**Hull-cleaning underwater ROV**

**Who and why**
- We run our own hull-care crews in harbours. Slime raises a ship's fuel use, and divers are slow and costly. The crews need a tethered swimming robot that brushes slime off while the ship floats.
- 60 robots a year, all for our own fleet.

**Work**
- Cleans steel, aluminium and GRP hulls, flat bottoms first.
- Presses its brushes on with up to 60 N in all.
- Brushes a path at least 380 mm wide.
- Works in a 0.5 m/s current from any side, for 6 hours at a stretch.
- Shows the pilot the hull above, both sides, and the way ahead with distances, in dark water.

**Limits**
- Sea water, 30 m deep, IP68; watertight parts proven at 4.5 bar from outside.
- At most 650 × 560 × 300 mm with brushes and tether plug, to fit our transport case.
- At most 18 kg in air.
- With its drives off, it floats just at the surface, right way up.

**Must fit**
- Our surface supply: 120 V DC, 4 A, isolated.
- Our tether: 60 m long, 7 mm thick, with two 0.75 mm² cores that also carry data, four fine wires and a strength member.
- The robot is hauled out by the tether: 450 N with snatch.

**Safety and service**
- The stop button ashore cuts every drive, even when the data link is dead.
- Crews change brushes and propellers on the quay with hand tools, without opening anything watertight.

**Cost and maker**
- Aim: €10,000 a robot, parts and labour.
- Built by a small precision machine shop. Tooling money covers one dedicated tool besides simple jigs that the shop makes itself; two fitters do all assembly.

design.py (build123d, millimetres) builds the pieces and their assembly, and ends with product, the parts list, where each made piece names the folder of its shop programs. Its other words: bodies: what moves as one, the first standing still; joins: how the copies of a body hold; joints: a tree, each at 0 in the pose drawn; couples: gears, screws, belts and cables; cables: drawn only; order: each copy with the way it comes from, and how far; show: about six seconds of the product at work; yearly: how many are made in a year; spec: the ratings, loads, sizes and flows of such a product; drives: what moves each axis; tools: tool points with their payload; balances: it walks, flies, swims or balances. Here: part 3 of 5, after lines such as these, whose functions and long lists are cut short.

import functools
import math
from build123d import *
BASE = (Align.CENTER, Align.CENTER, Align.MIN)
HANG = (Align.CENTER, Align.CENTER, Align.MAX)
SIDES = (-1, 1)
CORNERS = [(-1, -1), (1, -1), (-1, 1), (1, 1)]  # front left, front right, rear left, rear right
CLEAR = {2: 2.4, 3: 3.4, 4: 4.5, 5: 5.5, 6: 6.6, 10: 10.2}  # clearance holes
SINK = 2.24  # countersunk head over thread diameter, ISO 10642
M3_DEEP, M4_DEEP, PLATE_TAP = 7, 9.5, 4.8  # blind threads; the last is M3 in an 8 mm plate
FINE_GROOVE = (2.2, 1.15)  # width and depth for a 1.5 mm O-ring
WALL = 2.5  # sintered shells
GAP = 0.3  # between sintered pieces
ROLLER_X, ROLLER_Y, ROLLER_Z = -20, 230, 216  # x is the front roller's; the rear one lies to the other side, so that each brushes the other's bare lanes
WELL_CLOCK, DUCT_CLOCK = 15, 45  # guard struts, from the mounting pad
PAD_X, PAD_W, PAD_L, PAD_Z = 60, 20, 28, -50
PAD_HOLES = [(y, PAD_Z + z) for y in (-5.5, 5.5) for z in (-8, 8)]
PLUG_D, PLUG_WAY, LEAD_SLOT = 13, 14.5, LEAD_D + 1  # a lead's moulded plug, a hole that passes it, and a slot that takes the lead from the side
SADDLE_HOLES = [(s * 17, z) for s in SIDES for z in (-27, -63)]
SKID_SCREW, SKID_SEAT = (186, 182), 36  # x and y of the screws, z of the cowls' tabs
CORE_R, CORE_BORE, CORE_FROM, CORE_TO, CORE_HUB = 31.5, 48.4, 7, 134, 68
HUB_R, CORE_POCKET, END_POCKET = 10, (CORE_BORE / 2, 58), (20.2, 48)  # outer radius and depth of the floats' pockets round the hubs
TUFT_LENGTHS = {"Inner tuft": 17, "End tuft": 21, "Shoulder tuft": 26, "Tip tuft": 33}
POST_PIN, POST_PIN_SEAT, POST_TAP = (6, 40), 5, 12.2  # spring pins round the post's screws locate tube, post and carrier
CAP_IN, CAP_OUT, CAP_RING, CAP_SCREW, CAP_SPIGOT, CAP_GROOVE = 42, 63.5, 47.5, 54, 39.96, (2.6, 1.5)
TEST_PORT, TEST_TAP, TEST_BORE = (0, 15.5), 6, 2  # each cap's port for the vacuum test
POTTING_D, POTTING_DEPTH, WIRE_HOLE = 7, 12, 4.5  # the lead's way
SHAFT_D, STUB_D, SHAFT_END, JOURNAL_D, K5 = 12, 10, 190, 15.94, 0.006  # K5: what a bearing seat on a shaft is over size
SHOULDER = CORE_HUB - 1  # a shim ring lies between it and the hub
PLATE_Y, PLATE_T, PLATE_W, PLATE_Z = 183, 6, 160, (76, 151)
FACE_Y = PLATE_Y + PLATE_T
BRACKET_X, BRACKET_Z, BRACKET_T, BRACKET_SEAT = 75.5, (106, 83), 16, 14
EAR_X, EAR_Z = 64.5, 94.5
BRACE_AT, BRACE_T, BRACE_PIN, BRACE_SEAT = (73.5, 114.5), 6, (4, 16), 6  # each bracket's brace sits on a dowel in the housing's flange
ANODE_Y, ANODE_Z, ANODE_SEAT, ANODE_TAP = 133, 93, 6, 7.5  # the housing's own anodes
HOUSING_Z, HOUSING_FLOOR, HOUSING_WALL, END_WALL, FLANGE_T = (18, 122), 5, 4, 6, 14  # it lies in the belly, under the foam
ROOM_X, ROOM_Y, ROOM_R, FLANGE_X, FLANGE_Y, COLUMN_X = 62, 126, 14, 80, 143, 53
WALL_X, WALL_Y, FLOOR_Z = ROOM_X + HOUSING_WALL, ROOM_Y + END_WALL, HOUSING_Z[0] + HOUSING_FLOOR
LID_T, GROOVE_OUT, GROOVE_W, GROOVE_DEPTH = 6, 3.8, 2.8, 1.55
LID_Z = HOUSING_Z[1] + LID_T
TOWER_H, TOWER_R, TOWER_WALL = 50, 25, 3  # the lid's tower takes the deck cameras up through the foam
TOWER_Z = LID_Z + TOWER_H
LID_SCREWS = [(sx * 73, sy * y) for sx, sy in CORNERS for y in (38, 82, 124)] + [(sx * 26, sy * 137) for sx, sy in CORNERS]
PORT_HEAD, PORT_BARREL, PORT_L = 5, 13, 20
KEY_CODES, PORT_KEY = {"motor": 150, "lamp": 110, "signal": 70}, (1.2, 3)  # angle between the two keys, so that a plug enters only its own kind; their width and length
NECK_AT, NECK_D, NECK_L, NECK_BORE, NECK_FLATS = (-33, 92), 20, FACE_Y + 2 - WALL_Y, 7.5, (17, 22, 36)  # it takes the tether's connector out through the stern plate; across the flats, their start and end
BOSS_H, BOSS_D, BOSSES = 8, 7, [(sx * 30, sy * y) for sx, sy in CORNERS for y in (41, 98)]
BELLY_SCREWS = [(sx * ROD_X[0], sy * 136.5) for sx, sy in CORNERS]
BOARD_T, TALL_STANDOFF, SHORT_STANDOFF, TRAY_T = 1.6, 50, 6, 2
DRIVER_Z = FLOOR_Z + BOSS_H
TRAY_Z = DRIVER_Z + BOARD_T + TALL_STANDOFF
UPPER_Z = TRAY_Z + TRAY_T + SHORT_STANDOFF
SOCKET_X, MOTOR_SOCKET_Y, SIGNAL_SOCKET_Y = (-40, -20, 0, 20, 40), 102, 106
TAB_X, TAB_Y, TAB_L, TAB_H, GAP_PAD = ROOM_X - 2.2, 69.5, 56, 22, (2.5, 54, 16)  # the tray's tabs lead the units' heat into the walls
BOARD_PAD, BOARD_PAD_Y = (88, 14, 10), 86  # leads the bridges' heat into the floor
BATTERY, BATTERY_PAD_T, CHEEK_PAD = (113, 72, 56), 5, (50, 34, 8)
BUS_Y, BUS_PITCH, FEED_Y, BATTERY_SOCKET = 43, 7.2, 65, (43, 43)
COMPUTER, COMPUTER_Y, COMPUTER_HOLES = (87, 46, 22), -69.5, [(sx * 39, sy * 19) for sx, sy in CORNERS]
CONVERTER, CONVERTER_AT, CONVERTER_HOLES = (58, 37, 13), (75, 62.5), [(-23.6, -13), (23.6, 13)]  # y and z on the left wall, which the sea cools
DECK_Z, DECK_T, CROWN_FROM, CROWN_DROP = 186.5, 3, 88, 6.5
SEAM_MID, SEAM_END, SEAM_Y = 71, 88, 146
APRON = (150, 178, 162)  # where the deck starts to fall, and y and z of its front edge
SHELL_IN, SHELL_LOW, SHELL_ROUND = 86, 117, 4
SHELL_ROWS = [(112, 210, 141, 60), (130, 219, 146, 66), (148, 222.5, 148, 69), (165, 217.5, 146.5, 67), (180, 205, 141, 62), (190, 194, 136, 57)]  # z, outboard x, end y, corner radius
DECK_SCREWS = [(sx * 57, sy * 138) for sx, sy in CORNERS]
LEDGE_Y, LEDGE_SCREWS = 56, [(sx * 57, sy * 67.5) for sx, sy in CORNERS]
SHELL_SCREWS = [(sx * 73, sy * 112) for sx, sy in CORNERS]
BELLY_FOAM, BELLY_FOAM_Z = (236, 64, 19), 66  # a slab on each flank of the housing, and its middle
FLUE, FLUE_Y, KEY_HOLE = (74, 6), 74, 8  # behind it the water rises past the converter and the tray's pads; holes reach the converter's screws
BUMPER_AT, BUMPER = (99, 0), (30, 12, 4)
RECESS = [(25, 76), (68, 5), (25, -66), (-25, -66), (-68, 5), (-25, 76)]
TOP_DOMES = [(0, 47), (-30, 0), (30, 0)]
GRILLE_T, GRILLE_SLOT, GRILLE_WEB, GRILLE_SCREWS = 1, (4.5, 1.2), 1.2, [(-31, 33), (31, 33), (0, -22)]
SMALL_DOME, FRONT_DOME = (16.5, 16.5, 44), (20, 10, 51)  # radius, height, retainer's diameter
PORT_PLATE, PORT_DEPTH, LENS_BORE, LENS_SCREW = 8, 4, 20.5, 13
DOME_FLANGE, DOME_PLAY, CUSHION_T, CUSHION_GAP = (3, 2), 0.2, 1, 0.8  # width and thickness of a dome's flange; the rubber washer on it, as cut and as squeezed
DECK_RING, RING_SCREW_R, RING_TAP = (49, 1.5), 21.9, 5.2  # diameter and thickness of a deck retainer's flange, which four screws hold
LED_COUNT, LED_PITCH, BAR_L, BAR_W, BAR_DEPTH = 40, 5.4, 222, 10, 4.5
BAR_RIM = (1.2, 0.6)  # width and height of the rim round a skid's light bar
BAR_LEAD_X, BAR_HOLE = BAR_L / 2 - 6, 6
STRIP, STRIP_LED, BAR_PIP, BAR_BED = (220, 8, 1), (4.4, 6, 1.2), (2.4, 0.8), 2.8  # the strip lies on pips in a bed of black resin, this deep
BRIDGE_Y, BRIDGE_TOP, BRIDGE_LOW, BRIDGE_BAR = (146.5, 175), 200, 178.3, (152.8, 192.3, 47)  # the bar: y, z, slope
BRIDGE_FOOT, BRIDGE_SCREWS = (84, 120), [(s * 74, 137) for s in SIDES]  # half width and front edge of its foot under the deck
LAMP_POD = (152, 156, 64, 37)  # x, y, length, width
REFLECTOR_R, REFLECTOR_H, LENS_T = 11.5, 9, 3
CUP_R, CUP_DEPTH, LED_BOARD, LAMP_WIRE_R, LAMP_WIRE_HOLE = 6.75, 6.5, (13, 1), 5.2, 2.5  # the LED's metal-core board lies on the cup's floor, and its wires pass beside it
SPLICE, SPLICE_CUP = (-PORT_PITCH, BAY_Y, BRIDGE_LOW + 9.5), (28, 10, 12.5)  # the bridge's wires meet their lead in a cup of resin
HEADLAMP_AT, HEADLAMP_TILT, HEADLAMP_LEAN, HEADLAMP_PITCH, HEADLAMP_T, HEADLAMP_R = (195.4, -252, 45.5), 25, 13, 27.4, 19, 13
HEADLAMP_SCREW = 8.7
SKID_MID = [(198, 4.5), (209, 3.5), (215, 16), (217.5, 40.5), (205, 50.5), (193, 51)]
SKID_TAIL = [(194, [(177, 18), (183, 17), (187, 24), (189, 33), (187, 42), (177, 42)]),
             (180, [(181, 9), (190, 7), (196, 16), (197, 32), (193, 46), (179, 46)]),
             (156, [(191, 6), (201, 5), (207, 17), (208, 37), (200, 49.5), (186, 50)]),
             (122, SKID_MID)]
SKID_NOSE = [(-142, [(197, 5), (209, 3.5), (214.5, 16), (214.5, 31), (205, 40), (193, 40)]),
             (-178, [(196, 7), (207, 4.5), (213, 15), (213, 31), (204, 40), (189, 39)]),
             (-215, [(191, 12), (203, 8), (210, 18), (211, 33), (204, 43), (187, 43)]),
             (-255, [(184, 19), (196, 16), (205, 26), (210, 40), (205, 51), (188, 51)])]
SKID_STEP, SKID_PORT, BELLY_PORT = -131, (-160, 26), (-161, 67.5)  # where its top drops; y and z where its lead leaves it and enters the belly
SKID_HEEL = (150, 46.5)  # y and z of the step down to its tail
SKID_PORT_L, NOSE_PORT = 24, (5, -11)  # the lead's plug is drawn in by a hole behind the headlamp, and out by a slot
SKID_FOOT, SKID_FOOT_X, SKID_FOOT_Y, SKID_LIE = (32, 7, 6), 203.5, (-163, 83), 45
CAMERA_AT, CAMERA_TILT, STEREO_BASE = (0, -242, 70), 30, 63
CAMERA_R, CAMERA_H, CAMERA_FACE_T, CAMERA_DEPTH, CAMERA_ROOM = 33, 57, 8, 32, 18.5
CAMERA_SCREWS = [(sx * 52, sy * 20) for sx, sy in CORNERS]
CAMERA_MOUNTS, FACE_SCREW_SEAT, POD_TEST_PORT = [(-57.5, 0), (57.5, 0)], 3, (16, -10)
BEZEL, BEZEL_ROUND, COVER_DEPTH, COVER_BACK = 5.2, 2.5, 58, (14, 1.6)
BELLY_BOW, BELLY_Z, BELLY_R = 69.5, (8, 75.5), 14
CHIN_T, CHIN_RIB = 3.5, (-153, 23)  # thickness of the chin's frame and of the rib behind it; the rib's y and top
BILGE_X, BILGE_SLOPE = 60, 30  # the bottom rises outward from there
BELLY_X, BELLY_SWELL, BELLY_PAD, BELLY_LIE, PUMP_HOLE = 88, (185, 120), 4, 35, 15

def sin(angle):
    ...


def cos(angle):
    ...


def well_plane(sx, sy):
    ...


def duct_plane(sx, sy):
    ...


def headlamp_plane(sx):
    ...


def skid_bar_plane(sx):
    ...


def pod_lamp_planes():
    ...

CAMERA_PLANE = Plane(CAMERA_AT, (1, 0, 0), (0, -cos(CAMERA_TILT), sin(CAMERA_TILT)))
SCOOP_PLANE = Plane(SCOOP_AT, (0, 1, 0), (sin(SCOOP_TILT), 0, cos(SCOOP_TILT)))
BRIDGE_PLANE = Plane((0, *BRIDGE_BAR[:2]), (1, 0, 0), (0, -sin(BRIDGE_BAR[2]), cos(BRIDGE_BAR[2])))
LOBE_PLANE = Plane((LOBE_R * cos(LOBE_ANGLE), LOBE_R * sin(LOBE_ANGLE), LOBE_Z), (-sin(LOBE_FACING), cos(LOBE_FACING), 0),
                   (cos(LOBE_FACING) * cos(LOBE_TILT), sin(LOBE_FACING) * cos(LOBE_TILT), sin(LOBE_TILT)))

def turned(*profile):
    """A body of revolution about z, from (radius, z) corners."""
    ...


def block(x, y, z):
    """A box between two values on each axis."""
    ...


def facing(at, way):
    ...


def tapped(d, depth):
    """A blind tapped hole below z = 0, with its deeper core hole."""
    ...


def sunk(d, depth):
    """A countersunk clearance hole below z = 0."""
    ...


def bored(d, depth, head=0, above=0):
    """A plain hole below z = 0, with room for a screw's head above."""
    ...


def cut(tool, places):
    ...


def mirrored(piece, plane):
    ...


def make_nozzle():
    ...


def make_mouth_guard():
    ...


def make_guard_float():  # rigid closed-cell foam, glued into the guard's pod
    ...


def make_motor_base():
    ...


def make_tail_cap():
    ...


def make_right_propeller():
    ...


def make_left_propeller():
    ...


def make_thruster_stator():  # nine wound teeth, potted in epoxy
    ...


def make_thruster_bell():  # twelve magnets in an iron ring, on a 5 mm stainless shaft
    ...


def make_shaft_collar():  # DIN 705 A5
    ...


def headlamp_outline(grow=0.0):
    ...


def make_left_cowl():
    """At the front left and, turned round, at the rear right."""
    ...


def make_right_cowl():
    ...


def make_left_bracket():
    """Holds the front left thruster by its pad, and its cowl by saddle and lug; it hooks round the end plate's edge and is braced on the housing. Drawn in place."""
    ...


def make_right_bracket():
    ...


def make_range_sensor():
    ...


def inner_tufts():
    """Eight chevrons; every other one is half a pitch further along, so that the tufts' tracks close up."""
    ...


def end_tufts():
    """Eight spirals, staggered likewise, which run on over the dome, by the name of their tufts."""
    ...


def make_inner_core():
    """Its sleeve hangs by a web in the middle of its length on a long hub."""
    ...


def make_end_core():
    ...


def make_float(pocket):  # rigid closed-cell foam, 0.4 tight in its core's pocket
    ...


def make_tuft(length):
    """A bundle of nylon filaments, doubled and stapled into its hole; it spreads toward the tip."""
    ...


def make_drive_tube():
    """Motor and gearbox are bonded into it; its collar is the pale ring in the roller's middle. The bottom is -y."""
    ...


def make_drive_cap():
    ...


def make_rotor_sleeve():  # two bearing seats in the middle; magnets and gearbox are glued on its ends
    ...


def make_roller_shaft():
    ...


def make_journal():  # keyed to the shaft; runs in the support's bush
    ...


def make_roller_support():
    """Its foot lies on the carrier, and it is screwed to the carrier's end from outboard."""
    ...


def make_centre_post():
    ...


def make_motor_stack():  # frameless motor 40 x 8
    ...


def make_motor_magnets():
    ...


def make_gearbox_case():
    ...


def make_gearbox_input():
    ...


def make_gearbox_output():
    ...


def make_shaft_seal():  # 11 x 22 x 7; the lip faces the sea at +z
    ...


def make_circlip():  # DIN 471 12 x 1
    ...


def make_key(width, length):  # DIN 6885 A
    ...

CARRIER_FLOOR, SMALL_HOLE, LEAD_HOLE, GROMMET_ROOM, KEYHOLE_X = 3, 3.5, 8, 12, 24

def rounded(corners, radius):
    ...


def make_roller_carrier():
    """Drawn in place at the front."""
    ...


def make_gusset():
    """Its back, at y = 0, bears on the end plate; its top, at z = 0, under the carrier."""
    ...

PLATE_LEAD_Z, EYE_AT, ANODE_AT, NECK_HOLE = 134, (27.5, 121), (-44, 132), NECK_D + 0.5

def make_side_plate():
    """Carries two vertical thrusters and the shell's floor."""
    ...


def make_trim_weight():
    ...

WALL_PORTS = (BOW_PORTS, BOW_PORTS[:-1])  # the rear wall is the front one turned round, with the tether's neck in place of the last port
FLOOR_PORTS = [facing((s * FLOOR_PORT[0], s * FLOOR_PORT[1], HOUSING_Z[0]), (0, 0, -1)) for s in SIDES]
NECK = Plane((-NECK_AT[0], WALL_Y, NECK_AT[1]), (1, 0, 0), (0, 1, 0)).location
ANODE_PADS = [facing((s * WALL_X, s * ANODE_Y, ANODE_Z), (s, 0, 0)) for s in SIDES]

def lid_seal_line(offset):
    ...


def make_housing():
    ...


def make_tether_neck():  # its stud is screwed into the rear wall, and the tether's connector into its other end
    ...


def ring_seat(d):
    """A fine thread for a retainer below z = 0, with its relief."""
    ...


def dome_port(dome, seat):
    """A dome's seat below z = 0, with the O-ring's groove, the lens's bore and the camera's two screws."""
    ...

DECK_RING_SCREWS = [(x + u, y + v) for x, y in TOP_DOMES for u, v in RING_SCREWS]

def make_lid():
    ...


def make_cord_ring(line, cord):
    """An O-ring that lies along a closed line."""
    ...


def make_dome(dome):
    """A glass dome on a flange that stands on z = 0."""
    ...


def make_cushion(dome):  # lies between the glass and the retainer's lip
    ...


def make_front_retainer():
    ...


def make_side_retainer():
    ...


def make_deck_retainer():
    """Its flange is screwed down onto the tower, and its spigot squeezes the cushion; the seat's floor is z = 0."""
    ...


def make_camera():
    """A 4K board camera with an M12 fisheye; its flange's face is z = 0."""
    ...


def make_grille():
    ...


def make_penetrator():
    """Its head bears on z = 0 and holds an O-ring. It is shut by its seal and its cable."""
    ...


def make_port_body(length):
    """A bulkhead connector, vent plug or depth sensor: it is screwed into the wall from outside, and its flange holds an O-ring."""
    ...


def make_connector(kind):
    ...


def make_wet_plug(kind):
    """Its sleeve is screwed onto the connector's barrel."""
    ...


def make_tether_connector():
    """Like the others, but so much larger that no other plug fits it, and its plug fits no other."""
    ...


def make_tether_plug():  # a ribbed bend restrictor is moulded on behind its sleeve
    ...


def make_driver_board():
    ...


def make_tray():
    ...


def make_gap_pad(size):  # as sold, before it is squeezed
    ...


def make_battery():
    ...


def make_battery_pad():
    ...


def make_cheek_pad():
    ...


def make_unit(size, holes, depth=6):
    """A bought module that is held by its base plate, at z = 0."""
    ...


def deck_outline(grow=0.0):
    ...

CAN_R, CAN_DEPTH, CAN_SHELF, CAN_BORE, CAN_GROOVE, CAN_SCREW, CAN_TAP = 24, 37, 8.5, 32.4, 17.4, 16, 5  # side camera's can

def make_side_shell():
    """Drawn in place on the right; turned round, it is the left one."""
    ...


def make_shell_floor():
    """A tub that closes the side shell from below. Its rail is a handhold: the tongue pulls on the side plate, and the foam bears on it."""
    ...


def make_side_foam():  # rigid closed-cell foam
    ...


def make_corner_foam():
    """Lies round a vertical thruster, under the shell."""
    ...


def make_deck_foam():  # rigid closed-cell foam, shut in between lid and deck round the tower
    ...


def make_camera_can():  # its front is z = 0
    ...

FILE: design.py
def make_deck():
    under = DECK_Z - DECK_T
    with BuildPart() as deck:
        with BuildSketch(Plane.YZ):  # flat, with an apron over the front bay
            with BuildLine():
                top = TangentArc((-APRON[0], DECK_Z), (-APRON[1], APRON[2]), tangent=(-1, 0))
                low = TangentArc((-APRON[0], under), (WALL - APRON[1], APRON[2]), tangent=(-1, 0))
                Line(top @ 1, low @ 1)
                Polyline(top @ 0, (SEAM_Y, DECK_Z), (SEAM_Y, under), low @ 0)
            make_face()
        extrude(amount=SEAM_END + 1, both=True)
        extrude(Plane.XY.offset(PLATE_Z[1]) * deck_outline(), amount=40, dir=(0, 0, 1), mode=Mode.INTERSECT)
        with BuildSketch(Plane.XY.offset(TOWER_Z + GRILLE_T)):
            add(rounded(RECESS, 6))
        extrude(amount=under - TOWER_Z - GRILLE_T, dir=(0, 0, 1))
        for z, size in ((TOWER_Z + GRILLE_T, 0.945), (DECK_Z, 1)):  # the recess round the upward cameras
            with BuildSketch(Plane.XY.offset(z)):
                add(rounded([(x * size ** 1.5, 5 + (y - 5) * size) for x, y in RECESS], 5))
        loft(ruled=True, mode=Mode.SUBTRACT)
        with Locations(*[(x, y, under) for x, y in DECK_SCREWS if y < 0]):
            Cylinder(4.5, under - TOWER_Z, align=HANG)
        cut(sunk(3, 10), [(x, y, DECK_Z) for x, y in DECK_SCREWS + LEDGE_SCREWS])
        cut(bored(9.5, DECK_T), [(x, y, DECK_Z) for x, y in SHELL_SCREWS])
    return deck.part


def make_bumper():
    with BuildPart() as bumper:
        with BuildSketch():
            SlotOverall(*BUMPER[:2], rotation=90)
        extrude(amount=BUMPER[2])
    return bumper.part


# Lights

def bar_room(top):
    """A light bar's recess from its floor up to a height, round the pips that carry the strip."""
    d, high = BAR_PIP
    with BuildPart(mode=Mode.PRIVATE) as room:
        with BuildSketch(Plane.XY.offset(-BAR_DEPTH)):
            RectangleRounded(BAR_L + 0.4, BAR_W + 0.4, 2.2)
        extrude(amount=BAR_DEPTH + top)
        with Locations((0, 0, -BAR_DEPTH)), GridLocations(48, STRIP[1] - d - 1, 5, 2):
            Cylinder(d / 2, high, align=BASE, mode=Mode.SUBTRACT)
    return room.part


def bar_recess():
    with BuildPart(mode=Mode.PRIVATE) as recess:
        add(bar_room(2))
        with Locations((BAR_LEAD_X, 0, 0)):  # the wires are potted here
            Cylinder(BAR_HOLE / 2, BAR_DEPTH + 5, align=HANG)
    return recess.part


@functools.cache
def make_led_strip():
    low = BAR_PIP[1] - BAR_DEPTH
    with BuildPart() as strip:
        with BuildSketch(Plane.XY.offset(low)):
            RectangleRounded(*STRIP[:2], 1)
        extrude(amount=STRIP[2])
        with BuildSketch(Plane.XY.offset(low + STRIP[2])):
            with GridLocations(LED_PITCH, 1, LED_COUNT, 1):
                RectangleRounded(*STRIP_LED[:2], 1.3)
        extrude(amount=STRIP_LED[2])
    return strip.part


def make_strip_potting():  # soft and black; it runs all round the strip and its wires, nearly up to the LEDs' faces
    strip = make_led_strip()
    with BuildPart() as resin:
        add(bar_room(BAR_BED - BAR_DEPTH))
        with Locations((BAR_LEAD_X, 0, -BAR_DEPTH)):
            Cylinder(BAR_HOLE / 2, 2, align=HANG)
        add(strip, mode=Mode.SUBTRACT)
    return resin.part


def make_bar_potting():  # soft and clear; it is poured over the black while that is still tacky, and leaves no air
    strip = make_led_strip()
    with BuildPart() as resin:
        add(bar_room(0))
        split(bisect_by=Plane.XY.offset(BAR_BED - BAR_DEPTH), keep=Keep.TOP)
        add(strip, mode=Mode.SUBTRACT)
    return resin.part


def lamp_socket():
    return turned((0, 3), (REFLECTOR_R + 0.1, 3), (REFLECTOR_R + 0.1, -REFLECTOR_H - LENS_T), (0, -REFLECTOR_H - LENS_T))


def lamp_room():
    """The reflector's cup and the wires' hole."""
    with BuildPart(mode=Mode.PRIVATE) as room:
        Cone(CUP_R, REFLECTOR_R - 0.9, CUP_DEPTH, align=HANG)
        with Locations((LAMP_WIRE_R, 0)):
            Cylinder(LAMP_WIRE_HOLE / 2, REFLECTOR_H, align=HANG)
    return room.part


def make_reflector():  # also the LED's heat sink
    with BuildPart() as cup:
        Cylinder(REFLECTOR_R, REFLECTOR_H, align=HANG)
        chamfer(cup.edges().sort_by(Axis.Z)[0], 0.4)
        add(lamp_room(), mode=Mode.SUBTRACT)
    return cup.part


def make_lamp_led():
    """It is sold soldered on its board, whose two pads lie beside the notch."""
    d, thick = LED_BOARD
    with BuildPart() as led:
        with BuildSketch():
            Circle(d / 2)
            with Locations((d / 2, 0)):
                RectangleRounded(d - 2 * LAMP_WIRE_R + 1.2, LAMP_WIRE_HOLE + 0.3, 0.6, mode=Mode.SUBTRACT)
        extrude(amount=thick)
        with Locations(Pos(0, 0, thick) * Rot(0, 0, 45)):
            Box(7, 7, 1, align=BASE)
            Box(6, 6, 1.6, align=BASE)
    return led.part


def make_lamp_potting():  # clear; it fills the cup up to the lens, so no air is left for the sea to fill
    led = make_lamp_led()
    with BuildPart() as resin:
        add(lamp_room())
        cut(led, [(0, 0, -CUP_DEPTH)])
    return resin.part


def make_lamp_lens():
    with BuildPart() as lens:
        Cylinder(REFLECTOR_R, LENS_T, align=BASE)
    return lens.part


def lamp_pod(sx, inset=0.0):
    x, y, long, wide = LAMP_POD
    with BuildPart(mode=Mode.PRIVATE) as pod:
        with BuildSketch(Plane.XY.offset(BRIDGE_LOW - 6 - inset)):
            with Locations((sx * x, y)):
                RectangleRounded(long - 2 * inset, wide - 2 * inset, 15 - inset)
        extrude(amount=45)
        for plane in pod_lamp_planes()[1 + sx:3 + sx]:
            split(bisect_by=plane.offset(-inset - (REFLECTOR_H + LENS_T) * bool(inset)), keep=Keep.BOTTOM)
        if not inset:
            fillet(pod.edges().sort_by(Axis.Z)[-1], 14)
            fillet([e for e in pod.edges() if e.bounding_box().min.Z > DECK_Z and not (e.geom_type == GeomType.LINE and abs((e % 0).Y) > 0.7)], 2.5)
    return pod.part


def splice_cup(grow=0.0):
    long, wide, deep = SPLICE_CUP
    with BuildPart(mode=Mode.PRIVATE) as cup:
        with BuildSketch(Plane.XY.offset(BRIDGE_LOW)):
            with Locations(SPLICE[:2]):
                SlotOverall(long + 2 * grow, wide + 2 * grow)
        extrude(amount=deep + grow)
    return cup.part


def make_light_bridge():
    front, back = BRIDGE_Y
    _, mid, slope = BRIDGE_BAR
    face = lambda z: (BRIDGE_BAR[0] + (z - mid) / math.tan(math.radians(slope)), z)
    with BuildPart() as bridge:
        with BuildSketch(Plane.YZ) as section:
            Polygon((front, BRIDGE_LOW), (back - 2, BRIDGE_LOW), (back - 2, BRIDGE_TOP - 2), face(BRIDGE_TOP), face(DECK_Z), (front, DECK_Z), align=None)
            fillet(section.vertices().sort_by(Axis.Y)[-2:], 3)
        extrude(amount=LAMP_POD[0] - 15, both=True)
        for sx in SIDES:
            add(lamp_pod(sx))
        with BuildSketch(Plane.YZ):  # a closed tube, which floods through the pods
            Polygon((front + 7, BRIDGE_LOW + WALL), (back - 4.5, BRIDGE_LOW + WALL), (back - 4.5, BRIDGE_TOP - 4.5), (163, BRIDGE_TOP - 3.8), (161, BRIDGE_TOP - 9), (front + 7, DECK_Z - 3.5), align=None)
        extrude(amount=LAMP_POD[0] - 15, both=True, mode=Mode.SUBTRACT)
        for sx in SIDES:
            add(lamp_pod(sx, WALL), mode=Mode.SUBTRACT)
            add(block((sx * (SHELL_IN - 1), sx * 200), (120, SHELL_ROWS[3][2] + 1), (PLATE_Z[1], DECK_Z + GAP)), mode=Mode.SUBTRACT)  # stands clear of the side shell
        add(block((-BRIDGE_FOOT[0], BRIDGE_FOOT[0]), (BRIDGE_FOOT[1], front + 7), (TOWER_Z, DECK_Z - DECK_T)))
        cut(bored(CLEAR[3], 8), [(x, y, DECK_Z - DECK_T) for x, y in DECK_SCREWS[2:]])
        cut(sunk(4, 8), [(x, y, DECK_Z - DECK_T) for x, y in BRIDGE_SCREWS])
        add(splice_cup(1.3))  # it is filled from below
        add(splice_cup(), mode=Mode.SUBTRACT)
        cut(bored(5, 6), [facing((SPLICE[0] + s * (SPLICE_CUP[0] / 2 + 2), *SPLICE[1:]), (s, 0, 0)) for s in SIDES])  # the wires' ways into it
        cut(bored(2.5, 6), [facing((x, back, BRIDGE_TOP - 6), (0, 1, 0)) for x in (-100, 0, 100)])  # air leaves here
        cut(bar_recess(), [BRIDGE_PLANE.location])
        cut(lamp_socket(), [plane.location for plane in pod_lamp_planes()])
        cut(bored(16, REFLECTOR_H + LENS_T + 5), [plane.location for plane in pod_lamp_planes()])  # open below, where the water cools the reflectors
    return bridge.part


HEADLAMP_FLANGE, HEADLAMP_CHANNEL, HEADLAMP_HOLE = 6, 5, 4
HEADLAMP_RIB, RIB_POCKET = 2, (5.2, 3, 1.5)  # the rib between the cups, and the pocket on each side of it
HEADLAMP_WIRES, HEADLAMP_LEAD, BOOT = HEADLAMP_PITCH / 2 - LAMP_WIRE_R, -6, (8, 10)  # y of the wires' holes and of the lead; the resin's boot round its jacket


def headlamp_channel():
    with BuildPart(mode=Mode.PRIVATE) as channel:
        with BuildSketch(Plane.XY.offset(-HEADLAMP_T)):
            SlotCenterToCenter(2 * HEADLAMP_WIRES, BOOT[0] + 1, rotation=90)
        extrude(amount=HEADLAMP_CHANNEL)
    return channel.part


def make_headlamp_potting():  # fills the wires' holes and the channel in which they are joined, and is cast on round the lead
    with BuildPart() as resin:
        add(headlamp_channel())
        with Locations(*[(0, s * HEADLAMP_WIRES, -HEADLAMP_T) for s in SIDES]):
            Cylinder(HEADLAMP_HOLE / 2, HEADLAMP_T - LENS_T - REFLECTOR_H, align=BASE)
        with Locations((0, HEADLAMP_LEAD, -HEADLAMP_T)):
            Cone(BOOT[0] / 2 - 0.5, BOOT[0] / 2, BOOT[1], align=HANG)
    return resin.part


def make_headlamp_cover():
    """One clear plate over both cups."""
    with BuildPart() as cover:
        extrude(headlamp_outline(), amount=LENS_T)
        cut(bored(6, LENS_T), [(s * HEADLAMP_SCREW, 0, LENS_T) for s in SIDES])  # for the screws' heads
    return cover.part

def make_headlamp():
    """Its cover's face is z = 0."""
    with BuildPart() as lamp:
        extrude(Plane.XY.offset(-LENS_T) * headlamp_outline(), amount=HEADLAMP_FLANGE + LENS_T - HEADLAMP_T)
        with BuildSketch(Plane.XY.offset(-HEADLAMP_T)):  # scalloped flange
            add(headlamp_outline(1.5))
            with Locations(*[(sx * (HEADLAMP_R + 5.5), y) for sx in SIDES for y in (-11, 0, 11)]):
                Circle(5, mode=Mode.SUBTRACT)
        extrude(amount=HEADLAMP_FLANGE)
        cut(lamp_socket(), [(0, s * HEADLAMP_PITCH / 2, 0) for s in SIDES])
        with BuildSketch(Plane.XY.offset(-LENS_T)):
            with GridLocations(HEADLAMP_RIB + RIB_POCKET[0], 0, 2, 1):
                SlotOverall(*RIB_POCKET[:2])
        extrude(amount=-RIB_POCKET[2], mode=Mode.SUBTRACT)
        cut(bored(HEADLAMP_HOLE, HEADLAMP_T), [(0, s * HEADLAMP_WIRES, 0) for s in SIDES])
        add(headlamp_channel(), mode=Mode.SUBTRACT)
        cut(bored(CLEAR[3], HEADLAMP_T), [(s * HEADLAMP_SCREW, 0, 0) for s in SIDES])
    return lamp.part


def skid_body(inset=0.0):
    with BuildPart(mode=Mode.PRIVATE) as body:
        for rows, ruled in ((SKID_TAIL, False), ([SKID_TAIL[-1], (SKID_STEP, SKID_MID), SKID_NOSE[0]], True), (SKID_NOSE, False)):
            for y, corners in rows:
                with BuildSketch(Plane.XZ.offset(-y + inset * (y == SKID_TAIL[0][0]))) as section:
                    Polygon(*corners, align=None)
                    if inset:
                        offset(amount=-inset, kind=Kind.INTERSECTION)
                    fillet(section.vertices(), 3.5 - inset)
            loft(ruled=ruled)
        split(bisect_by=Plane(headlamp_plane(1)).offset(-HEADLAMP_T - 5 * inset), keep=Keep.BOTTOM)
        with BuildSketch(Plane.YZ):
            with Locations((SKID_HEEL[0] - inset / 2, SKID_HEEL[1] - inset)):
                Polygon((0, 0), (60, 0), (60, 10), (-10, 10), align=None)
        extrude(amount=230, dir=(1, 0, 0), mode=Mode.SUBTRACT)
    return body.part


@functools.cache
def make_right_skid():
    nose = Plane(headlamp_plane(1)).offset(-HEADLAMP_T)
    posts = [(SKID_SCREW[0], s * SKID_SCREW[1], SKID_SEAT) for s in SIDES]
    with BuildPart(mode=Mode.PRIVATE) as room:
        add(skid_body(2))
        with Locations(skid_bar_plane(1).location):
            Box(BAR_L + 5, BAR_W + 5, 2 * BAR_DEPTH + 4, mode=Mode.SUBTRACT)
        cut(bored(13, 50), posts[:1])
        add(block((160, 230), (SKID_SCREW[1] - 12, 200), (0, 60)), mode=Mode.SUBTRACT)
        add(block((160, 197), (-215, -SKID_SCREW[1] + 12), (SKID_SEAT - 2.5, 60)), mode=Mode.SUBTRACT)
        add(block((160, 230), (-200, 150), (0, SKID_FOOT[2] + 2.5)), mode=Mode.SUBTRACT)
    with BuildPart() as skid:
        add(skid_body())
        add(room.part, mode=Mode.SUBTRACT)
        with Locations(posts[0]):
            Cylinder(7, 14, align=HANG)
        with BuildSketch(skid_bar_plane(1)):
            RectangleRounded(BAR_L + 0.4 + 2 * BAR_RIM[0], BAR_W + 0.4 + 2 * BAR_RIM[0], 2.2 + BAR_RIM[0])
        extrude(amount=BAR_RIM[1], both=True)
        extrude(nose * headlamp_outline(), amount=3, dir=-nose.z_dir)
        with Locations(*[nose * Pos(s * HEADLAMP_SCREW, 0) for s in SIDES]):
            Cylinder(4.2, 9, align=HANG)
        for s in SIDES:  # seats for the cowls' tabs
            add(block((160, 196), (s * (SKID_SCREW[1] - 9), s * 212), (SKID_SEAT, 60)), mode=Mode.SUBTRACT)
        cut(bored(CLEAR[4], 15, 8, 50), [facing((x, y, z - 14), (0, 0, -1)) for x, y, z in posts])
        cut(bar_recess(), [skid_bar_plane(1) * Rot(0, 0, 180)])
        cut(bored(4, 7), [nose * Pos(s * HEADLAMP_SCREW, 0) for s in SIDES])  # M3 inserts
        cut(bored(BOOT[0] + 1.4, 14), [nose * Pos(0, HEADLAMP_LEAD)])
        cut(bored(PLUG_WAY, 14), [nose * Pos(*NOSE_PORT)])
        with BuildSketch(Plane.YZ.offset(SKID_SCREW[0])):
            with Locations(SKID_PORT):
                SlotOverall(SKID_PORT_L, PLUG_WAY)
        extrude(amount=14, mode=Mode.SUBTRACT)
        cut(bored(5, 12), [facing((SKID_FOOT_X, y, 0), (0, 0, -1)) for y in (-120, -40, 40, 120)])  # drains
        cut(bored(2.5, 7), [facing((SKID_MID[5][0] - 2, y, SKID_MID[5][1] - 5), (-1, 0, 0)) for y in (-110, 110)])  # air leaves here
        with BuildSketch(Plane.XY.offset(SKID_FOOT[2])):
            with Locations(*[(SKID_FOOT_X, y) for y in SKID_FOOT_Y]):
                RectangleRounded(SKID_FOOT[1] + 0.4, SKID_FOOT[0] + 0.4, 2.2)
        extrude(amount=-SKID_FOOT[2], mode=Mode.SUBTRACT)
    with BuildPart() as sintered:  # it lies corner to corner in the printer
        add(skid.part, rotation=(0, 0, SKID_LIE))
    return sintered.part


def make_left_skid():
    return mirrored(make_right_skid(), Plane.YZ)


def make_skid_foot():
    with BuildPart() as foot:
        with BuildSketch():
            RectangleRounded(SKID_FOOT[1], SKID_FOOT[0], 2)
        extrude(amount=SKID_FOOT[2])
    return foot.part


# Camera pod and belly

def camera_outline(grow=0.0, up=0.0, down=0.0):
    """Flat above and below; the ends are arcs round the lenses."""
    r, half = CAMERA_R + grow, CAMERA_H / 2 + grow
    corner = STEREO_BASE / 2 + math.sqrt(r * r - half * half)
    with BuildSketch(mode=Mode.PRIVATE) as outline:
        with BuildLine():
            for s in SIDES:
                ThreePointArc((s * (corner + 2 * down), -half - down), (s * (STEREO_BASE / 2 + r), 0), (s * corner, half + up))
            Line((-corner, half + up), (corner, half + up))
            Line((-corner - 2 * down, -half - down), (corner + 2 * down, -half - down))
        make_face()
        fillet(outline.vertices(), 8 + grow)
    return outline.sketch


def camera_seal_line(offset):
    with BuildSketch(mode=Mode.PRIVATE) as line:
        SlotCenterToCenter(STEREO_BASE, 2 * (CAMERA_ROOM + 2.6 + offset))
    return line.sketch


LENSES = [(s * STEREO_BASE / 2, 0) for s in SIDES]
DIMPLE_D, NOTCH_R, NOTCHES = 1.2, 26.8, 54  # a ring of notches runs round each retainer
DIMPLES = [(x, s * y) for s in SIDES for x, y in ((0, 16), (0, 18.5), (-8, 21), (8, 21), (0, 26), (-15, 24), (15, 24), (-47, 25), (47, 25))]
DIMPLES += [(x + NOTCH_R * cos(360 * k / NOTCHES), NOTCH_R * sin(360 * k / NOTCHES)) for x, _ in LENSES for k in range(NOTCHES)]


def make_camera_face():
    with BuildPart() as face:
        extrude(camera_outline(), amount=CAMERA_FACE_T, dir=(0, 0, -1))
        cut(dome_port(FRONT_DOME, ring_seat(FRONT_DOME[2])), [(x, y, 0) for x, y in LENSES])
        cut(turned((0, 0), (DIMPLE_D / 2, 0), (0, -DIMPLE_D / 2)), [(x, y, 0) for x, y in DIMPLES])
        cut(tapped(3, PLATE_TAP), [facing((x, y, -CAMERA_FACE_T), (0, 0, -1)) for x, y in CAMERA_SCREWS])
    return face.part


def make_camera_housing():
    rim = Plane.XY.offset(-CAMERA_FACE_T)
    with BuildPart() as housing:
        extrude(rim * camera_outline(), amount=CAMERA_DEPTH - CAMERA_FACE_T, dir=(0, 0, -1))
        with BuildSketch(rim):
            SlotCenterToCenter(STEREO_BASE, 2 * CAMERA_ROOM)
        extrude(amount=CAMERA_FACE_T - CAMERA_DEPTH + HOUSING_WALL, mode=Mode.SUBTRACT)
        with BuildSketch(rim):  # groove for a 1.5 mm O-ring
            add(camera_seal_line(FINE_GROOVE[0] / 2))
            add(camera_seal_line(-FINE_GROOVE[0] / 2), mode=Mode.SUBTRACT)
        extrude(amount=-FINE_GROOVE[1], mode=Mode.SUBTRACT)
        cut(bored(CLEAR[3], 30, 6, 5), [facing((x, y, FACE_SCREW_SEAT - CAMERA_DEPTH), (0, 0, -1)) for x, y in CAMERA_SCREWS])
        cut(tapped(4, M4_DEEP + 1), [facing((x, y, -CAMERA_DEPTH), (0, 0, -1)) for x, y in CAMERA_MOUNTS])
        cut(bored(CLEAR[10], 6), [facing((0, 0, -CAMERA_DEPTH), (0, 0, -1))])
        cut(bored(3, 6), [facing((*POD_TEST_PORT, -CAMERA_DEPTH), (0, 0, -1))])
    return housing.part


def belly_plan(inset=0.0):
    """As wide as the camera cover at bow and stern; it swells between the ducts."""
    front, (end, full) = -260, BELLY_SWELL
    half = [(BELLY_BOW - inset, front), (BELLY_BOW - inset, -end), (BELLY_X - inset, -full), (BELLY_X - inset, full), (BELLY_BOW - inset, end - inset)]
    with BuildSketch(mode=Mode.PRIVATE) as plan:
        Polygon(*half, *[(-x, y) for x, y in reversed(half)], align=None)
        fillet([v for v in plan.vertices() if v.Y > front + 1], 28 - inset)
    return plan.sketch


def bilges(inset):
    return [Plane((s * BILGE_X, 0, BELLY_Z[0]), z_dir=(s * sin(BILGE_SLOPE), 0, -cos(BILGE_SLOPE))).offset(-inset) for s in SIDES]


def belly_skin(inset=0.0):
    low, top = BELLY_Z
    with BuildPart(mode=Mode.PRIVATE) as chin:  # runs on from the camera cover's section
        for depth, grow in ((COVER_DEPTH - 1, 0), (COVER_DEPTH + 450, 400)):
            add(CAMERA_PLANE.offset(-depth) * camera_outline(BEZEL - 0.2 - inset + grow, *COVER_BACK))
        loft(ruled=True)
    with BuildPart(mode=Mode.PRIVATE) as skin:
        extrude(Plane.XY.offset(low + inset) * belly_plan(inset), amount=top + 10 - low, dir=(0, 0, 1))
        fillet([e for e in skin.edges().group_by(Axis.Z)[0] if e.center().Y > -259], BELLY_R - inset)
        for bilge in bilges(inset):
            split(bisect_by=bilge, keep=Keep.BOTTOM)
        add(chin.part, mode=Mode.INTERSECT)
    return skin.part


def cover_skin(inset=0.0):
    with BuildPart(mode=Mode.PRIVATE) as skin:
        for depth, grow, up, down in ((3, BEZEL - 1.2, 0, 0), (1.5, BEZEL, 0, 0), (-14, BEZEL, 9, 0.4), (-34, BEZEL, 12, 1), (-COVER_DEPTH - inset, BEZEL, *COVER_BACK)):
            add(CAMERA_PLANE.offset(depth) * camera_outline(grow - inset, up, down))
        loft(ruled=True)
    return skin.part


def make_camera_cover():
    top = BELLY_Z[1]
    with BuildPart(mode=Mode.PRIVATE) as room:
        add(cover_skin(WALL))
        split(bisect_by=CAMERA_PLANE.offset(-CAMERA_DEPTH - 3), keep=Keep.BOTTOM)
    with BuildPart() as cover:
        add(cover_skin())
        add(room.part, mode=Mode.SUBTRACT)
        with BuildSketch(Plane.YZ):  # its back falls away toward the end plate
            Polygon((-209, 124), (-208, top + 20), (-203, top + 12), (-FACE_Y - 3, top + 5), (-FACE_Y - GAP, top), (-150, top), (-150, 124), align=None)
        extrude(amount=80, both=True, mode=Mode.SUBTRACT)
        for s in SIDES:  # ears
            with BuildSketch(Plane.XZ.offset(FACE_Y)):
                add(rounded([(s * (EAR_X + 5), EAR_Z + 5), (s * (EAR_X - 5), EAR_Z + 5), (s * (EAR_X - 12), top), (s * (EAR_X + 2), top)], 3))
            extrude(amount=BRACKET_T, dir=(0, -1, 0))
        extrude(CAMERA_PLANE.offset(5) * camera_outline(GAP), amount=CAMERA_DEPTH + 5, dir=-CAMERA_PLANE.z_dir, mode=Mode.SUBTRACT)
        fillet(cover.faces().sort_by(Axis(CAMERA_AT, CAMERA_PLANE.z_dir))[-1].inner_wires()[0].edges(), BEZEL_ROUND)
        cut(bored(CLEAR[4], BRACKET_T, 7.6, 40), [facing((s * EAR_X, -FACE_Y - BRACKET_T + 1, EAR_Z), (0, -1, 0)) for s in SIDES])
        cut(bored(CLEAR[4], 5, 8, 12), [CAMERA_PLANE.location * facing((x, y, -CAMERA_DEPTH - 3), (0, 0, -1)) for x, y in CAMERA_MOUNTS])
        with BuildSketch(CAMERA_PLANE.offset(1 - CAMERA_DEPTH)):
            RectangleRounded(84, 36, 10)
        extrude(amount=-5, mode=Mode.SUBTRACT)
    return cover.part


def make_belly():
    low, top = BELLY_Z
    with BuildPart(mode=Mode.PRIVATE) as room:
        add(belly_skin(2))
        split(bisect_by=CAMERA_PLANE.offset(-COVER_DEPTH - CHIN_T), keep=Keep.BOTTOM)
        with Locations(*[(x, y, HOUSING_Z[0]) for x, y in BELLY_SCREWS]):
            Cylinder(6.5, 70, align=HANG, mode=Mode.SUBTRACT)
        add(block((-BELLY_X, BELLY_X), (CHIN_RIB[0] - CHIN_T, CHIN_RIB[0]), (low, CHIN_RIB[1])), mode=Mode.SUBTRACT)
    with BuildPart() as belly:
        add(belly_skin())
        add(room.part, mode=Mode.SUBTRACT)
        with BuildSketch(CAMERA_PLANE.offset(-COVER_DEPTH)):  # leaves a frame that stiffens the chin
            with Locations((0, 24)):
                RectangleRounded(108, 80, 14)
        extrude(amount=-CHIN_T - 1, mode=Mode.SUBTRACT)
        add(block((-100, 100), (-300, 300), (top, LID_Z)), mode=Mode.SUBTRACT)
        split(bisect_by=CAMERA_PLANE.offset(-COVER_DEPTH - GAP), keep=Keep.BOTTOM)
        cut(bored(CLEAR[4], 5, 8.5, 70), [facing((x, y, HOUSING_Z[0] - BELLY_PAD), (0, 0, -1)) for x, y in BELLY_SCREWS])
        cut(bored(8, 5), [facing((0, y, low), (0, 0, -1)) for y in (-175, -60, 60, 140)])  # drains
        cut(bored(PUMP_HOLE, 5), [port * Pos(0, 0, HOUSING_Z[0] - low) for port in FLOOR_PORTS])  # for the depth sensor and the vent plug
        with BuildSketch(Plane.YZ):  # notches for the skids' leads
            with Locations((BELLY_PORT[0], BELLY_PORT[1] + 10)):
                SlotCenterToCenter(20, 8, rotation=90)
        extrude(amount=BELLY_X, both=True, mode=Mode.SUBTRACT)
    with BuildPart() as sintered:  # it stands aslant in the printer
        add(belly.part, rotation=(BELLY_LIE, 0, 0))
    return sintered.part


def make_belly_foam():  # rigid closed-cell foam, glued to the housing's flank
    with BuildPart() as foam:
        with BuildSketch():
            RectangleRounded(*BELLY_FOAM[:2], 4)
            with Locations(*[(-CONVERTER_AT[0] - u, CONVERTER_AT[1] - v - BELLY_FOAM_Z) for u, v in CONVERTER_HOLES]):
                Circle(KEY_HOLE / 2, mode=Mode.SUBTRACT)
        extrude(amount=BELLY_FOAM[2])
        with GridLocations(2 * FLUE_Y, 0, 2, 1):
            Box(FLUE[0], BELLY_FOAM[1], FLUE[1], align=BASE, mode=Mode.SUBTRACT)
    return foam.part


# Standard parts

def hexagon(across, low, high):
    with BuildPart(mode=Mode.PRIVATE) as prism:
        with BuildSketch(Plane.XY.offset(low)):
            RegularPolygon(across / 2, 6, major_radius=False, rotation=30)
        extrude(amount=high - low)
    return prism.part


def shank(d, length):
    return [(0, -length), (0.38 * d, -length), (d / 2, 0.12 * d - length)]


def make_cap_screw(d, length):  # ISO 4762
    head, key = {2: (3.8, 1.5), 3: (5.5, 2.5), 4: (7, 3), 6: (10, 5)}[d]
    with BuildPart() as screw:
        add(turned(*shank(d, length), (d / 2, 0), (head / 2, 0), (head / 2, 0.9 * d), (head / 2 - 0.1 * d, d), (0, d)))
        add(hexagon(key, 0.45 * d, d), mode=Mode.SUBTRACT)
    return screw.part


def make_button_screw(d, length):  # ISO 7380
    r, high = 0.95 * d, 0.55 * d
    with BuildPart() as screw:
        add(turned(*shank(d, length), (d / 2, 0), (r, 0), (r, 0.15 * high), (0.85 * r, 0.5 * high), (0.45 * r, high), (0, high)))
        add(hexagon(d / 2 + 0.5, 0.3 * high, high), mode=Mode.SUBTRACT)
    return screw.part


def make_sunk_screw(d, length):  # ISO 10642
    with BuildPart() as screw:
        add(turned(*shank(d, length), (d / 2, (1 - SINK) * d / 2), (SINK * d / 2, 0), (0, 0)))
        add(hexagon(d / 2 + 0.5, -0.4 * d, 0), mode=Mode.SUBTRACT)
    return screw.part


def make_tapping_screw(d, length):  # pan head
    with BuildPart() as screw:
        add(turned((0, -length), (0.3, -length), (d / 2, 0.8 * d - length), (d / 2, 0), (0.95 * d, 0), (0.95 * d, d / 2), (0.6 * d, 0.8 * d), (0, 0.8 * d)))
        with Locations((0, 0, 0.8 * d)), PolarLocations(0, 2, 0, 180):
            Box(d, 0.6, 0.45 * d, align=HANG, mode=Mode.SUBTRACT)
    return screw.part


def make_set_screw():  # ISO 4026 M3 x 3
    with BuildPart() as screw:
        add(turned(*shank(3, 3), (1.5, 0), (0, 0)))
        add(hexagon(1.5, -1.2, 0), mode=Mode.SUBTRACT)
    return screw.part


def make_ring(bore, outside, low, high):
    """Inserts, washers, plugs of potting resin and the rings of ball bearings."""
    with BuildPart() as ring:
        add(turned((bore / 2, low), (outside / 2, low), (outside / 2, high), (bore / 2, high)))
    return ring.part


def make_bush(shaft, play, flange, length):
    bore, r = (shaft + play) / 2, shaft / 2 + 1
    with BuildPart() as bush:
        add(turned((bore, 1 - length), (r - 0.3, 1 - length), (r, 1.5 - length), (r, 0), (flange / 2, 0), (flange / 2, 1), (bore, 1)))
    return bush.part


def make_o_ring(bore, cord):
    with BuildPart() as ring:
        Torus((bore + cord) / 2, cord / 2)
    return ring.part


def make_port_nut():  # M10
    with BuildPart() as nut:
        add(hexagon(16, 0, 5))
        add(turned((5, 0), (8, 0), (9.3, 1), (9.3, 4), (8, 5), (5, 5)), mode=Mode.INTERSECT)
    return nut.part


def make_standoff(d, across, length, stud, depth):
    """Male and female; its shoulder is z = 0 and the stud points down."""
    with BuildPart() as standoff:
        add(hexagon(across, 0, length))
        add(turned(*shank(d, stud), (d / 2, 0), (0, 0)))
        cut(bored(d, depth), [(0, 0, length)])
    return standoff.part


def make_dowel(d, length):  # ISO 2338
    with BuildPart() as pin:
        Cylinder(d / 2, length, align=BASE)
        chamfer(pin.edges().filter_by(GeomType.CIRCLE), 0.3)
    return pin.part


def make_spring_pin(d, length):  # ISO 13337, as fitted
    with BuildPart() as pin:
        add(turned((d / 2 - 0.75, 0), (d / 2 - 0.3, 0), (d / 2, 1), (d / 2, length - 1), (d / 2 - 0.3, length), (d / 2 - 0.75, length)))
        add(block((0, d), (-0.3, 0.3), (0, length)), mode=Mode.SUBTRACT)
    return pin.part


def make_eye_bolt():  # M6
    with BuildPart() as eye:
        add(turned(*shank(6, 13), (3, 0), (10, 0), (10, 2.7), (2.3, 6), (0, 6)))
        with Locations(Pos(0, 0, 18) * Rot(90, 0, 0)):
            Torus(14, 4)
    return eye.part


def make_lock_nut():  # ISO 7040 M6
    with BuildPart() as nut:
        add(hexagon(10, 0, 7))
        add(turned((3, 0), (5, 0), (5.8, 0.6), (5.8, 4.6), (5, 5.2), (4.7, 5.2), (4, 7), (3, 7)), mode=Mode.INTERSECT)
    return nut.part


def make_grommet():  # its groove takes the plate from z = 0 down; it is split, and is sprung round its lead
    r, flange, lip = LEAD_HOLE / 2, 5.5, 1.5
    with BuildPart() as grommet:
        add(turned((2.5, lip), (flange - 1, lip), (flange, 0.5), (flange, 0), (r, 0), (r, -PLATE_T), (flange, -PLATE_T), (flange, -PLATE_T - 0.5), (flange - 1, -PLATE_T - lip), (2.5, -PLATE_T - lip)))
        add(block((0, flange), (-0.1, 0.1), (-PLATE_T - lip, lip)), mode=Mode.SUBTRACT)
    return grommet.part


def make_anode():
    with BuildPart() as anode:
        add(turned((CLEAR[4] / 2, 0), (11, 0), (11, 7), (8, 10), (4, 10), (4, ANODE_SEAT), (CLEAR[4] / 2, ANODE_SEAT)))
    return anode.part


def make_socket(width, length, height):
    """A keyed board socket with its plug."""
    with BuildPart() as socket:
        with BuildSketch() as plan:
            Rectangle(width, length)
            chamfer(plan.vertices().group_by(Axis.X)[0], 1.2)
        extrude(amount=height)
    return socket.part


# Places

def each(frames, *places):
    return [frame * place for frame in frames for place in places]


def spots(points, z):
    return [Pos(x, y, z) for x, y in points]


FLIP = Rot(180, 0, 0)
ENDS = [Location(), Rot(0, 0, 180)]  # front and rear; also right and left
WELLS = [well_plane(*corner).location for corner in CORNERS]
DUCTS = [duct_plane(*corner).location for corner in CORNERS]
THRUSTERS = WELLS + DUCTS
HANDS = [sx * sy for sx, sy in CORNERS] * 2  # neighbours turn against each other
CLOCKS = [-WELL_CLOCK * hand for hand in HANDS[:4]] + [DUCT_CLOCK * hand for hand in HANDS[4:]]
MIRROR_LOBE = Plane(*[(v.X, -v.Y, v.Z) for v in (LOBE_PLANE.origin, LOBE_PLANE.x_dir, LOBE_PLANE.z_dir)])
LOBES = [duct * (LOBE_PLANE if hand > 0 else MIRROR_LOBE).location for duct, hand in zip(DUCTS, HANDS)]
ROLLERS = each(ENDS, Plane((ROLLER_X, -ROLLER_Y, ROLLER_Z), (0, 1, 0), (1, 0, 0)).location)
TURNING, STANDING = each(ROLLERS, Location(), FLIP), each(ROLLERS, Location(), Rot(0, 180, 0))  # each roller's two halves
CAMERA = CAMERA_PLANE.location
DECK_PORTS, LENS_PORTS, CANS = spots(TOP_DOMES, TOWER_Z), each([CAMERA], *spots(LENSES, 0)), each(ENDS, SCOOP_PLANE.location)
LEAD_PORTS = [(end * facing((x, -WALL_Y, z), (0, -1, 0)), kind) for end, ports in zip(ENDS, WALL_PORTS) for x, z, kind in ports] + [(at, "signal") for at in each(CANS, Pos(0, 0, -CAN_DEPTH) * FLIP)]
POD_PORT, TETHER_PORT = CAMERA * Pos(0, 0, -CAMERA_DEPTH) * FLIP, NECK * Pos(0, 0, NECK_L)
ALL_PORTS = [at for at, _ in LEAD_PORTS] + FLOOR_PORTS + [POD_PORT]
KEYED_PORTS = {code: [at for at, kind in LEAD_PORTS if kind == code] for code in KEY_CODES}
PORT_CAMERAS, CAN_CAMERAS = each(DECK_PORTS + LENS_PORTS, Pos(0, 0, -PORT_PLATE)), each(CANS, Pos(0, 0, 2 - CAN_SHELF))
ON_FLANGE = Pos(0, 0, DOME_FLANGE[1] + (CUSHION_GAP - CUSHION_T) / 2 - PORT_DEPTH)  # a cushion, from its port
HEADLAMPS = [Plane(headlamp_plane(sx)).location for sx in SIDES]
LAMPS = each(HEADLAMPS, *[Pos(0, s * HEADLAMP_PITCH / 2, -LENS_T) * Rot(0, 0, -90 * s) for s in SIDES]) + [plane.offset(-LENS_T).location for plane in pod_lamp_planes()]
BARS = [skid_bar_plane(sx).location * Rot(0, 0, 180) for sx in SIDES] + [BRIDGE_PLANE.location]
SKID_SEATS = [Pos(sx * SKID_SCREW[0], sy * SKID_SCREW[1], SKID_SEAT) * FLIP for sx, sy in CORNERS]
PAD_SEATS, SADDLE_SEATS = [[facing((PAD_X, y, z), (1, 0, 0)) for y, z in holes] for holes in (PAD_HOLES, SADDLE_HOLES)]
BOARD_ENDS = ENDS[::-1]  # the boards are drawn at the rear
SIGNAL_SOCKETS = (SOCKET_X, SOCKET_X[:3])  # on the control board and the power board
TUFTS = {"Inner tuft": inner_tufts(), **end_tufts()}


def on_plate(x, z, out=0.0):
    return Plane((x, -FACE_Y - out, z), (1, 0, 0), (0, -1, 0)).location


def on_housing(x, z, out=0.0):
    return on_plate(x, z, FLANGE_Y + out - FACE_Y)


# Anodes' pads, threads and screws' seats are left bare, so that the screws bond housing, lid, plates, carriers and drives to the anodes; each lead's screen bonds its camera's housing
ANODES = [ENDS[1] * on_plate(*ANODE_AT), *ANODE_PADS]
BRACKET_SEATS = each(ENDS, *[on_plate(s * BRACKET_X, z, BRACKET_SEAT) for s in SIDES for z in BRACKET_Z])

if __name__ == "__main__":
    nozzle, mouth_guard, motor_base, tail_cap = make_nozzle(), make_mouth_guard(), make_motor_base(), make_tail_cap()
    right_propeller, left_propeller, stator, bell, collar = make_right_propeller(), make_left_propeller(), make_thruster_stator(), make_thruster_bell(), make_shaft_collar()
    left_cowl, right_cowl, left_bracket, right_bracket, range_sensor = make_left_cowl(), make_right_cowl(), make_left_bracket(), make_right_bracket(), make_range_sensor()
    inner_core, end_core, brush_float, end_float = make_inner_core(), make_end_core(), make_float(CORE_POCKET), make_float(END_POCKET)
    tuft = {name: make_tuft(length) for name, length in TUFT_LENGTHS.items()}
    tube, cap, sleeve, shaft, journal = make_drive_tube(), make_drive_cap(), make_rotor_sleeve(), make_roller_shaft(), make_journal()
    stack, magnets, gear_case, gear_input, gear_output = make_motor_stack(), make_motor_magnets(), make_gearbox_case(), make_gearbox_input(), make_gearbox_output()
    support, post, carrier, gusset, side_plate = make_roller_support(), make_centre_post(), make_roller_carrier(), make_gusset(), make_side_plate()
    side_shell, shell_floor, side_foam, can, bumper = make_side_shell(), make_shell_floor(), make_side_foam(), make_camera_can(), make_bumper()
    small_dome, front_dome, small_cushion, front_cushion, camera = make_dome(SMALL_DOME), make_dome(FRONT_DOME), make_cushion(SMALL_DOME), make_cushion(FRONT_DOME), make_camera()
    deck_retainer, side_retainer, front_retainer = make_deck_retainer(), make_side_retainer(), make_front_retainer()
    strip, reflector, led, lens, headlamp = make_led_strip(), make_reflector(), make_lamp_led(), make_lamp_lens(), make_headlamp()
    connector, wet_plug = [{kind: make(kind) for kind in KEY_CODES} for make in (make_connector, make_wet_plug)]
    plug, driver_board, foot = make_port_body(PORT_L / 2), make_driver_board(), make_skid_foot()
    belly_foam, guard_float, headlamp_cover, anode, dowel, spring_pin = make_belly_foam(), make_guard_float(), make_headlamp_cover(), make_anode(), make_dowel(*BRACE_PIN), make_spring_pin(*POST_PIN)
    m4_washer, shim, can_ring = make_ring(4.3, 9, 0, 0.8), make_ring(STUB_D + 0.05, 16, SHOULDER, CORE_HUB), make_o_ring(35, 1.5)
    shell_post, deck_post = make_standoff(4, 7, TOWER_H, 6, 9), make_standoff(3, 5.5, TOWER_H, 6, 9)
    motor_socket, signal_socket, bus_socket = make_socket(13, 6, 5), make_socket(14, 8, 7), make_socket(15.5, 8, 8)
    small_bush, large_bush, seal, circlip, drive_key, brush_key = make_bush(5, 0.05, 11, 5), make_bush(16, 0.1, 24, 5), make_shaft_seal(), make_circlip(), make_key(4, 10), make_key(3, 32)
    m3_insert, m4_insert, washer, set_screw = make_ring(3, 4, -5, 0), make_ring(4, 5, -6, 0), make_ring(6.4, 12, 0, 1.6), make_set_screw()
    rotor_inner, rotor_outer, shaft_inner, shaft_outer = make_ring(17, 19.9, 0, 5), make_ring(20.4, 26, 0, 5), make_ring(12, 14.9, 0, 5), make_ring(15.4, 21, 0, 5)
    port_ring, neck_ring, cap_ring, deck_ring, front_ring = make_o_ring(11, 1.5), make_o_ring(14, 1.5), make_o_ring(37, 2), make_o_ring(33, 1.5), make_o_ring(40, 1.5)
    rod, tall_standoff, short_standoff = make_standoff(4, 7, PLATE_Y - FLANGE_Y, 8, 9), make_standoff(3, 5.5, TALL_STANDOFF, 6, 7), make_standoff(3, 5.5, SHORT_STANDOFF, 6, 4.5)
    gap_pad, board_pad, cheek_pad, corner_foam, trim_weight, grommet = make_gap_pad(GAP_PAD), make_gap_pad(BOARD_PAD), make_cheek_pad(), make_corner_foam(), make_trim_weight(), make_grommet()
    lamp_resin, strip_resin, bar_resin, headlamp_resin = make_lamp_potting(), make_strip_potting(), make_bar_potting(), make_headlamp_potting()
    drive_resin = make_ring(0, POTTING_D, -POTTING_DEPTH, 0)
    cap_screw, button_screw, sunk_screw, tapping_screw = map(functools.cache, (make_cap_screw, make_button_screw, make_sunk_screw, make_tapping_screw))
    assembly = Compound(children=[
        make_housing(),  # Housing-1
        make_lid(),  # Lid-1
        Pos(0, 0, HOUSING_Z[1] - GROOVE_DEPTH / 2) * make_cord_ring(lid_seal_line(0), 2),  # Lid seal-1

        *[at * sunk_screw(4, 14) for at in spots(LID_SCREWS, LID_Z)],  # Lid screw
        *[at * shell_post for at in spots(SHELL_SCREWS + BRIDGE_SCREWS, LID_Z)],  # Shell post
        *[at * deck_post for at in spots(DECK_SCREWS, LID_Z)],  # Deck post
        make_deck_foam(),  # Deck foam-1
        *[at * connector["motor"] for at in KEYED_PORTS["motor"]],  # Bulkhead connector
        *[at * wet_plug["motor"] for at in KEYED_PORTS["motor"]],  # Lead plug
        *[at * connector["lamp"] for at in KEYED_PORTS["lamp"]],  # Lamp connector
        *[at * wet_plug["lamp"] for at in KEYED_PORTS["lamp"]],  # Lamp plug
        *[at * connector["signal"] for at in KEYED_PORTS["signal"]],  # Signal connector
        *[at * wet_plug["signal"] for at in KEYED_PORTS["signal"]],  # Signal plug
        NECK * make_tether_neck(),  # Tether neck-1
        TETHER_PORT * make_tether_connector(),  # Tether connector-1
        TETHER_PORT * make_tether_plug(),  # Tether plug-1
        *[at * Pos(0, 0, s * FINE_GROOVE[1] / 2) * neck_ring for at, s in zip((NECK, TETHER_PORT), SIDES)],  # Neck seal
        POD_PORT * make_penetrator(),  # Penetrator-1
        FLOOR_PORTS[0] * plug,  # Depth sensor-1
        FLOOR_PORTS[1] * plug,  # Vent plug-1
        *[at * port_ring for at in each(ALL_PORTS, Pos(0, 0, FINE_GROOVE[1] / 2))],  # Port seal
        POD_PORT * Pos(0, 0, -HOUSING_WALL) * FLIP * make_port_nut(),  # Port nut-1
        *[at * button_screw(3, 5) for at in each(STANDING, Pos(*TEST_PORT, CAP_OUT)) + [CAMERA * Pos(*POD_TEST_PORT, -CAMERA_DEPTH) * FLIP]],  # Test screw
        *[at * deck_ring for at in each(DECK_PORTS, Pos(0, 0, -PORT_DEPTH - FINE_GROOVE[1] / 2))],  # Deck dome seal
        *[at * can_ring for at in each(CANS, Pos(0, 0, -PORT_DEPTH - FINE_GROOVE[1] / 2))],  # Side dome seal
        *[at * small_dome for at in each(DECK_PORTS + CANS, Pos(0, 0, -PORT_DEPTH))],  # Small dome
        *[at * small_cushion for at in each(DECK_PORTS + CANS, ON_FLANGE)],  # Small cushion
        *[at * deck_retainer for at in each(DECK_PORTS, Pos(0, 0, -PORT_DEPTH))],  # Deck retainer
        *[at * sunk_screw(2, 6) for at in spots(DECK_RING_SCREWS, TOWER_Z + DECK_RING[1])],  # Retainer screw
        *[at * side_retainer for at in each(CANS, Pos(0, 0, -PORT_DEPTH))],  # Side retainer
        *[at * camera for at in PORT_CAMERAS + CAN_CAMERAS],  # Camera
        *[at * cap_screw(2, 6) for at in each(PORT_CAMERAS, *[Pos(s * LENS_SCREW, 0, -2) * FLIP for s in SIDES]) + each(CAN_CAMERAS, *[Pos(s * LENS_SCREW, 0) for s in SIDES])],  # Camera screw
        Pos(0, 0, TOWER_Z) * make_grille(),  # Grille-1
        *[at * button_screw(3, 5) for at in spots(GRILLE_SCREWS, TOWER_Z + GRILLE_T)],  # Grille screw
        Pos(0, 0, FLOOR_Z) * make_battery(),  # Battery-1
        Pos(0, 0, (FLOOR_Z + BATTERY[2] + TRAY_Z - BATTERY_PAD_T) / 2) * make_battery_pad(),  # Battery pad-1
        *[at * cheek_pad for at in each(ENDS, Plane.YZ.offset((BATTERY[0] / 2 + ROOM_X - CHEEK_PAD[2]) / 2).location * Pos(0, FLOOR_Z + BATTERY[2] / 2))],  # Cheek pad
        *[Pos(0, s * BOARD_PAD_Y, FLOOR_Z + BOSS_H / 2) * board_pad for s in SIDES],  # Board pad
        *[at * driver_board for at in each(BOARD_ENDS, Pos(0, 0, DRIVER_Z))],  # Driver board
        *[at * motor_socket for at in each(BOARD_ENDS, *[Pos(x, MOTOR_SOCKET_Y, DRIVER_Z + BOARD_T) for x in SOCKET_X])],  # Motor socket
        *[at * bus_socket for at in each(BOARD_ENDS, Pos(0, BUS_Y, DRIVER_Z + BOARD_T)) + each([Pos(0, 0, UPPER_Z + BOARD_T)], Pos(*BATTERY_SOCKET), Pos(0, BUS_Y), Pos(0, FEED_Y) * ENDS[1])],  # Bus socket
        *[at * tall_standoff for at in spots(BOSSES, DRIVER_Z + BOARD_T)],  # Tall standoff
        Pos(0, 0, TRAY_Z) * make_tray(),  # Tray-1
        *[Pos(sx * (TAB_X + ROOM_X) / 2, sy * TAB_Y, TRAY_Z + TAB_H / 2 + TRAY_T) * gap_pad for sx, sy in CORNERS],  # Gap pad
        Pos(0, COMPUTER_Y, TRAY_Z) * make_unit(COMPUTER, COMPUTER_HOLES),  # Vision computer-1
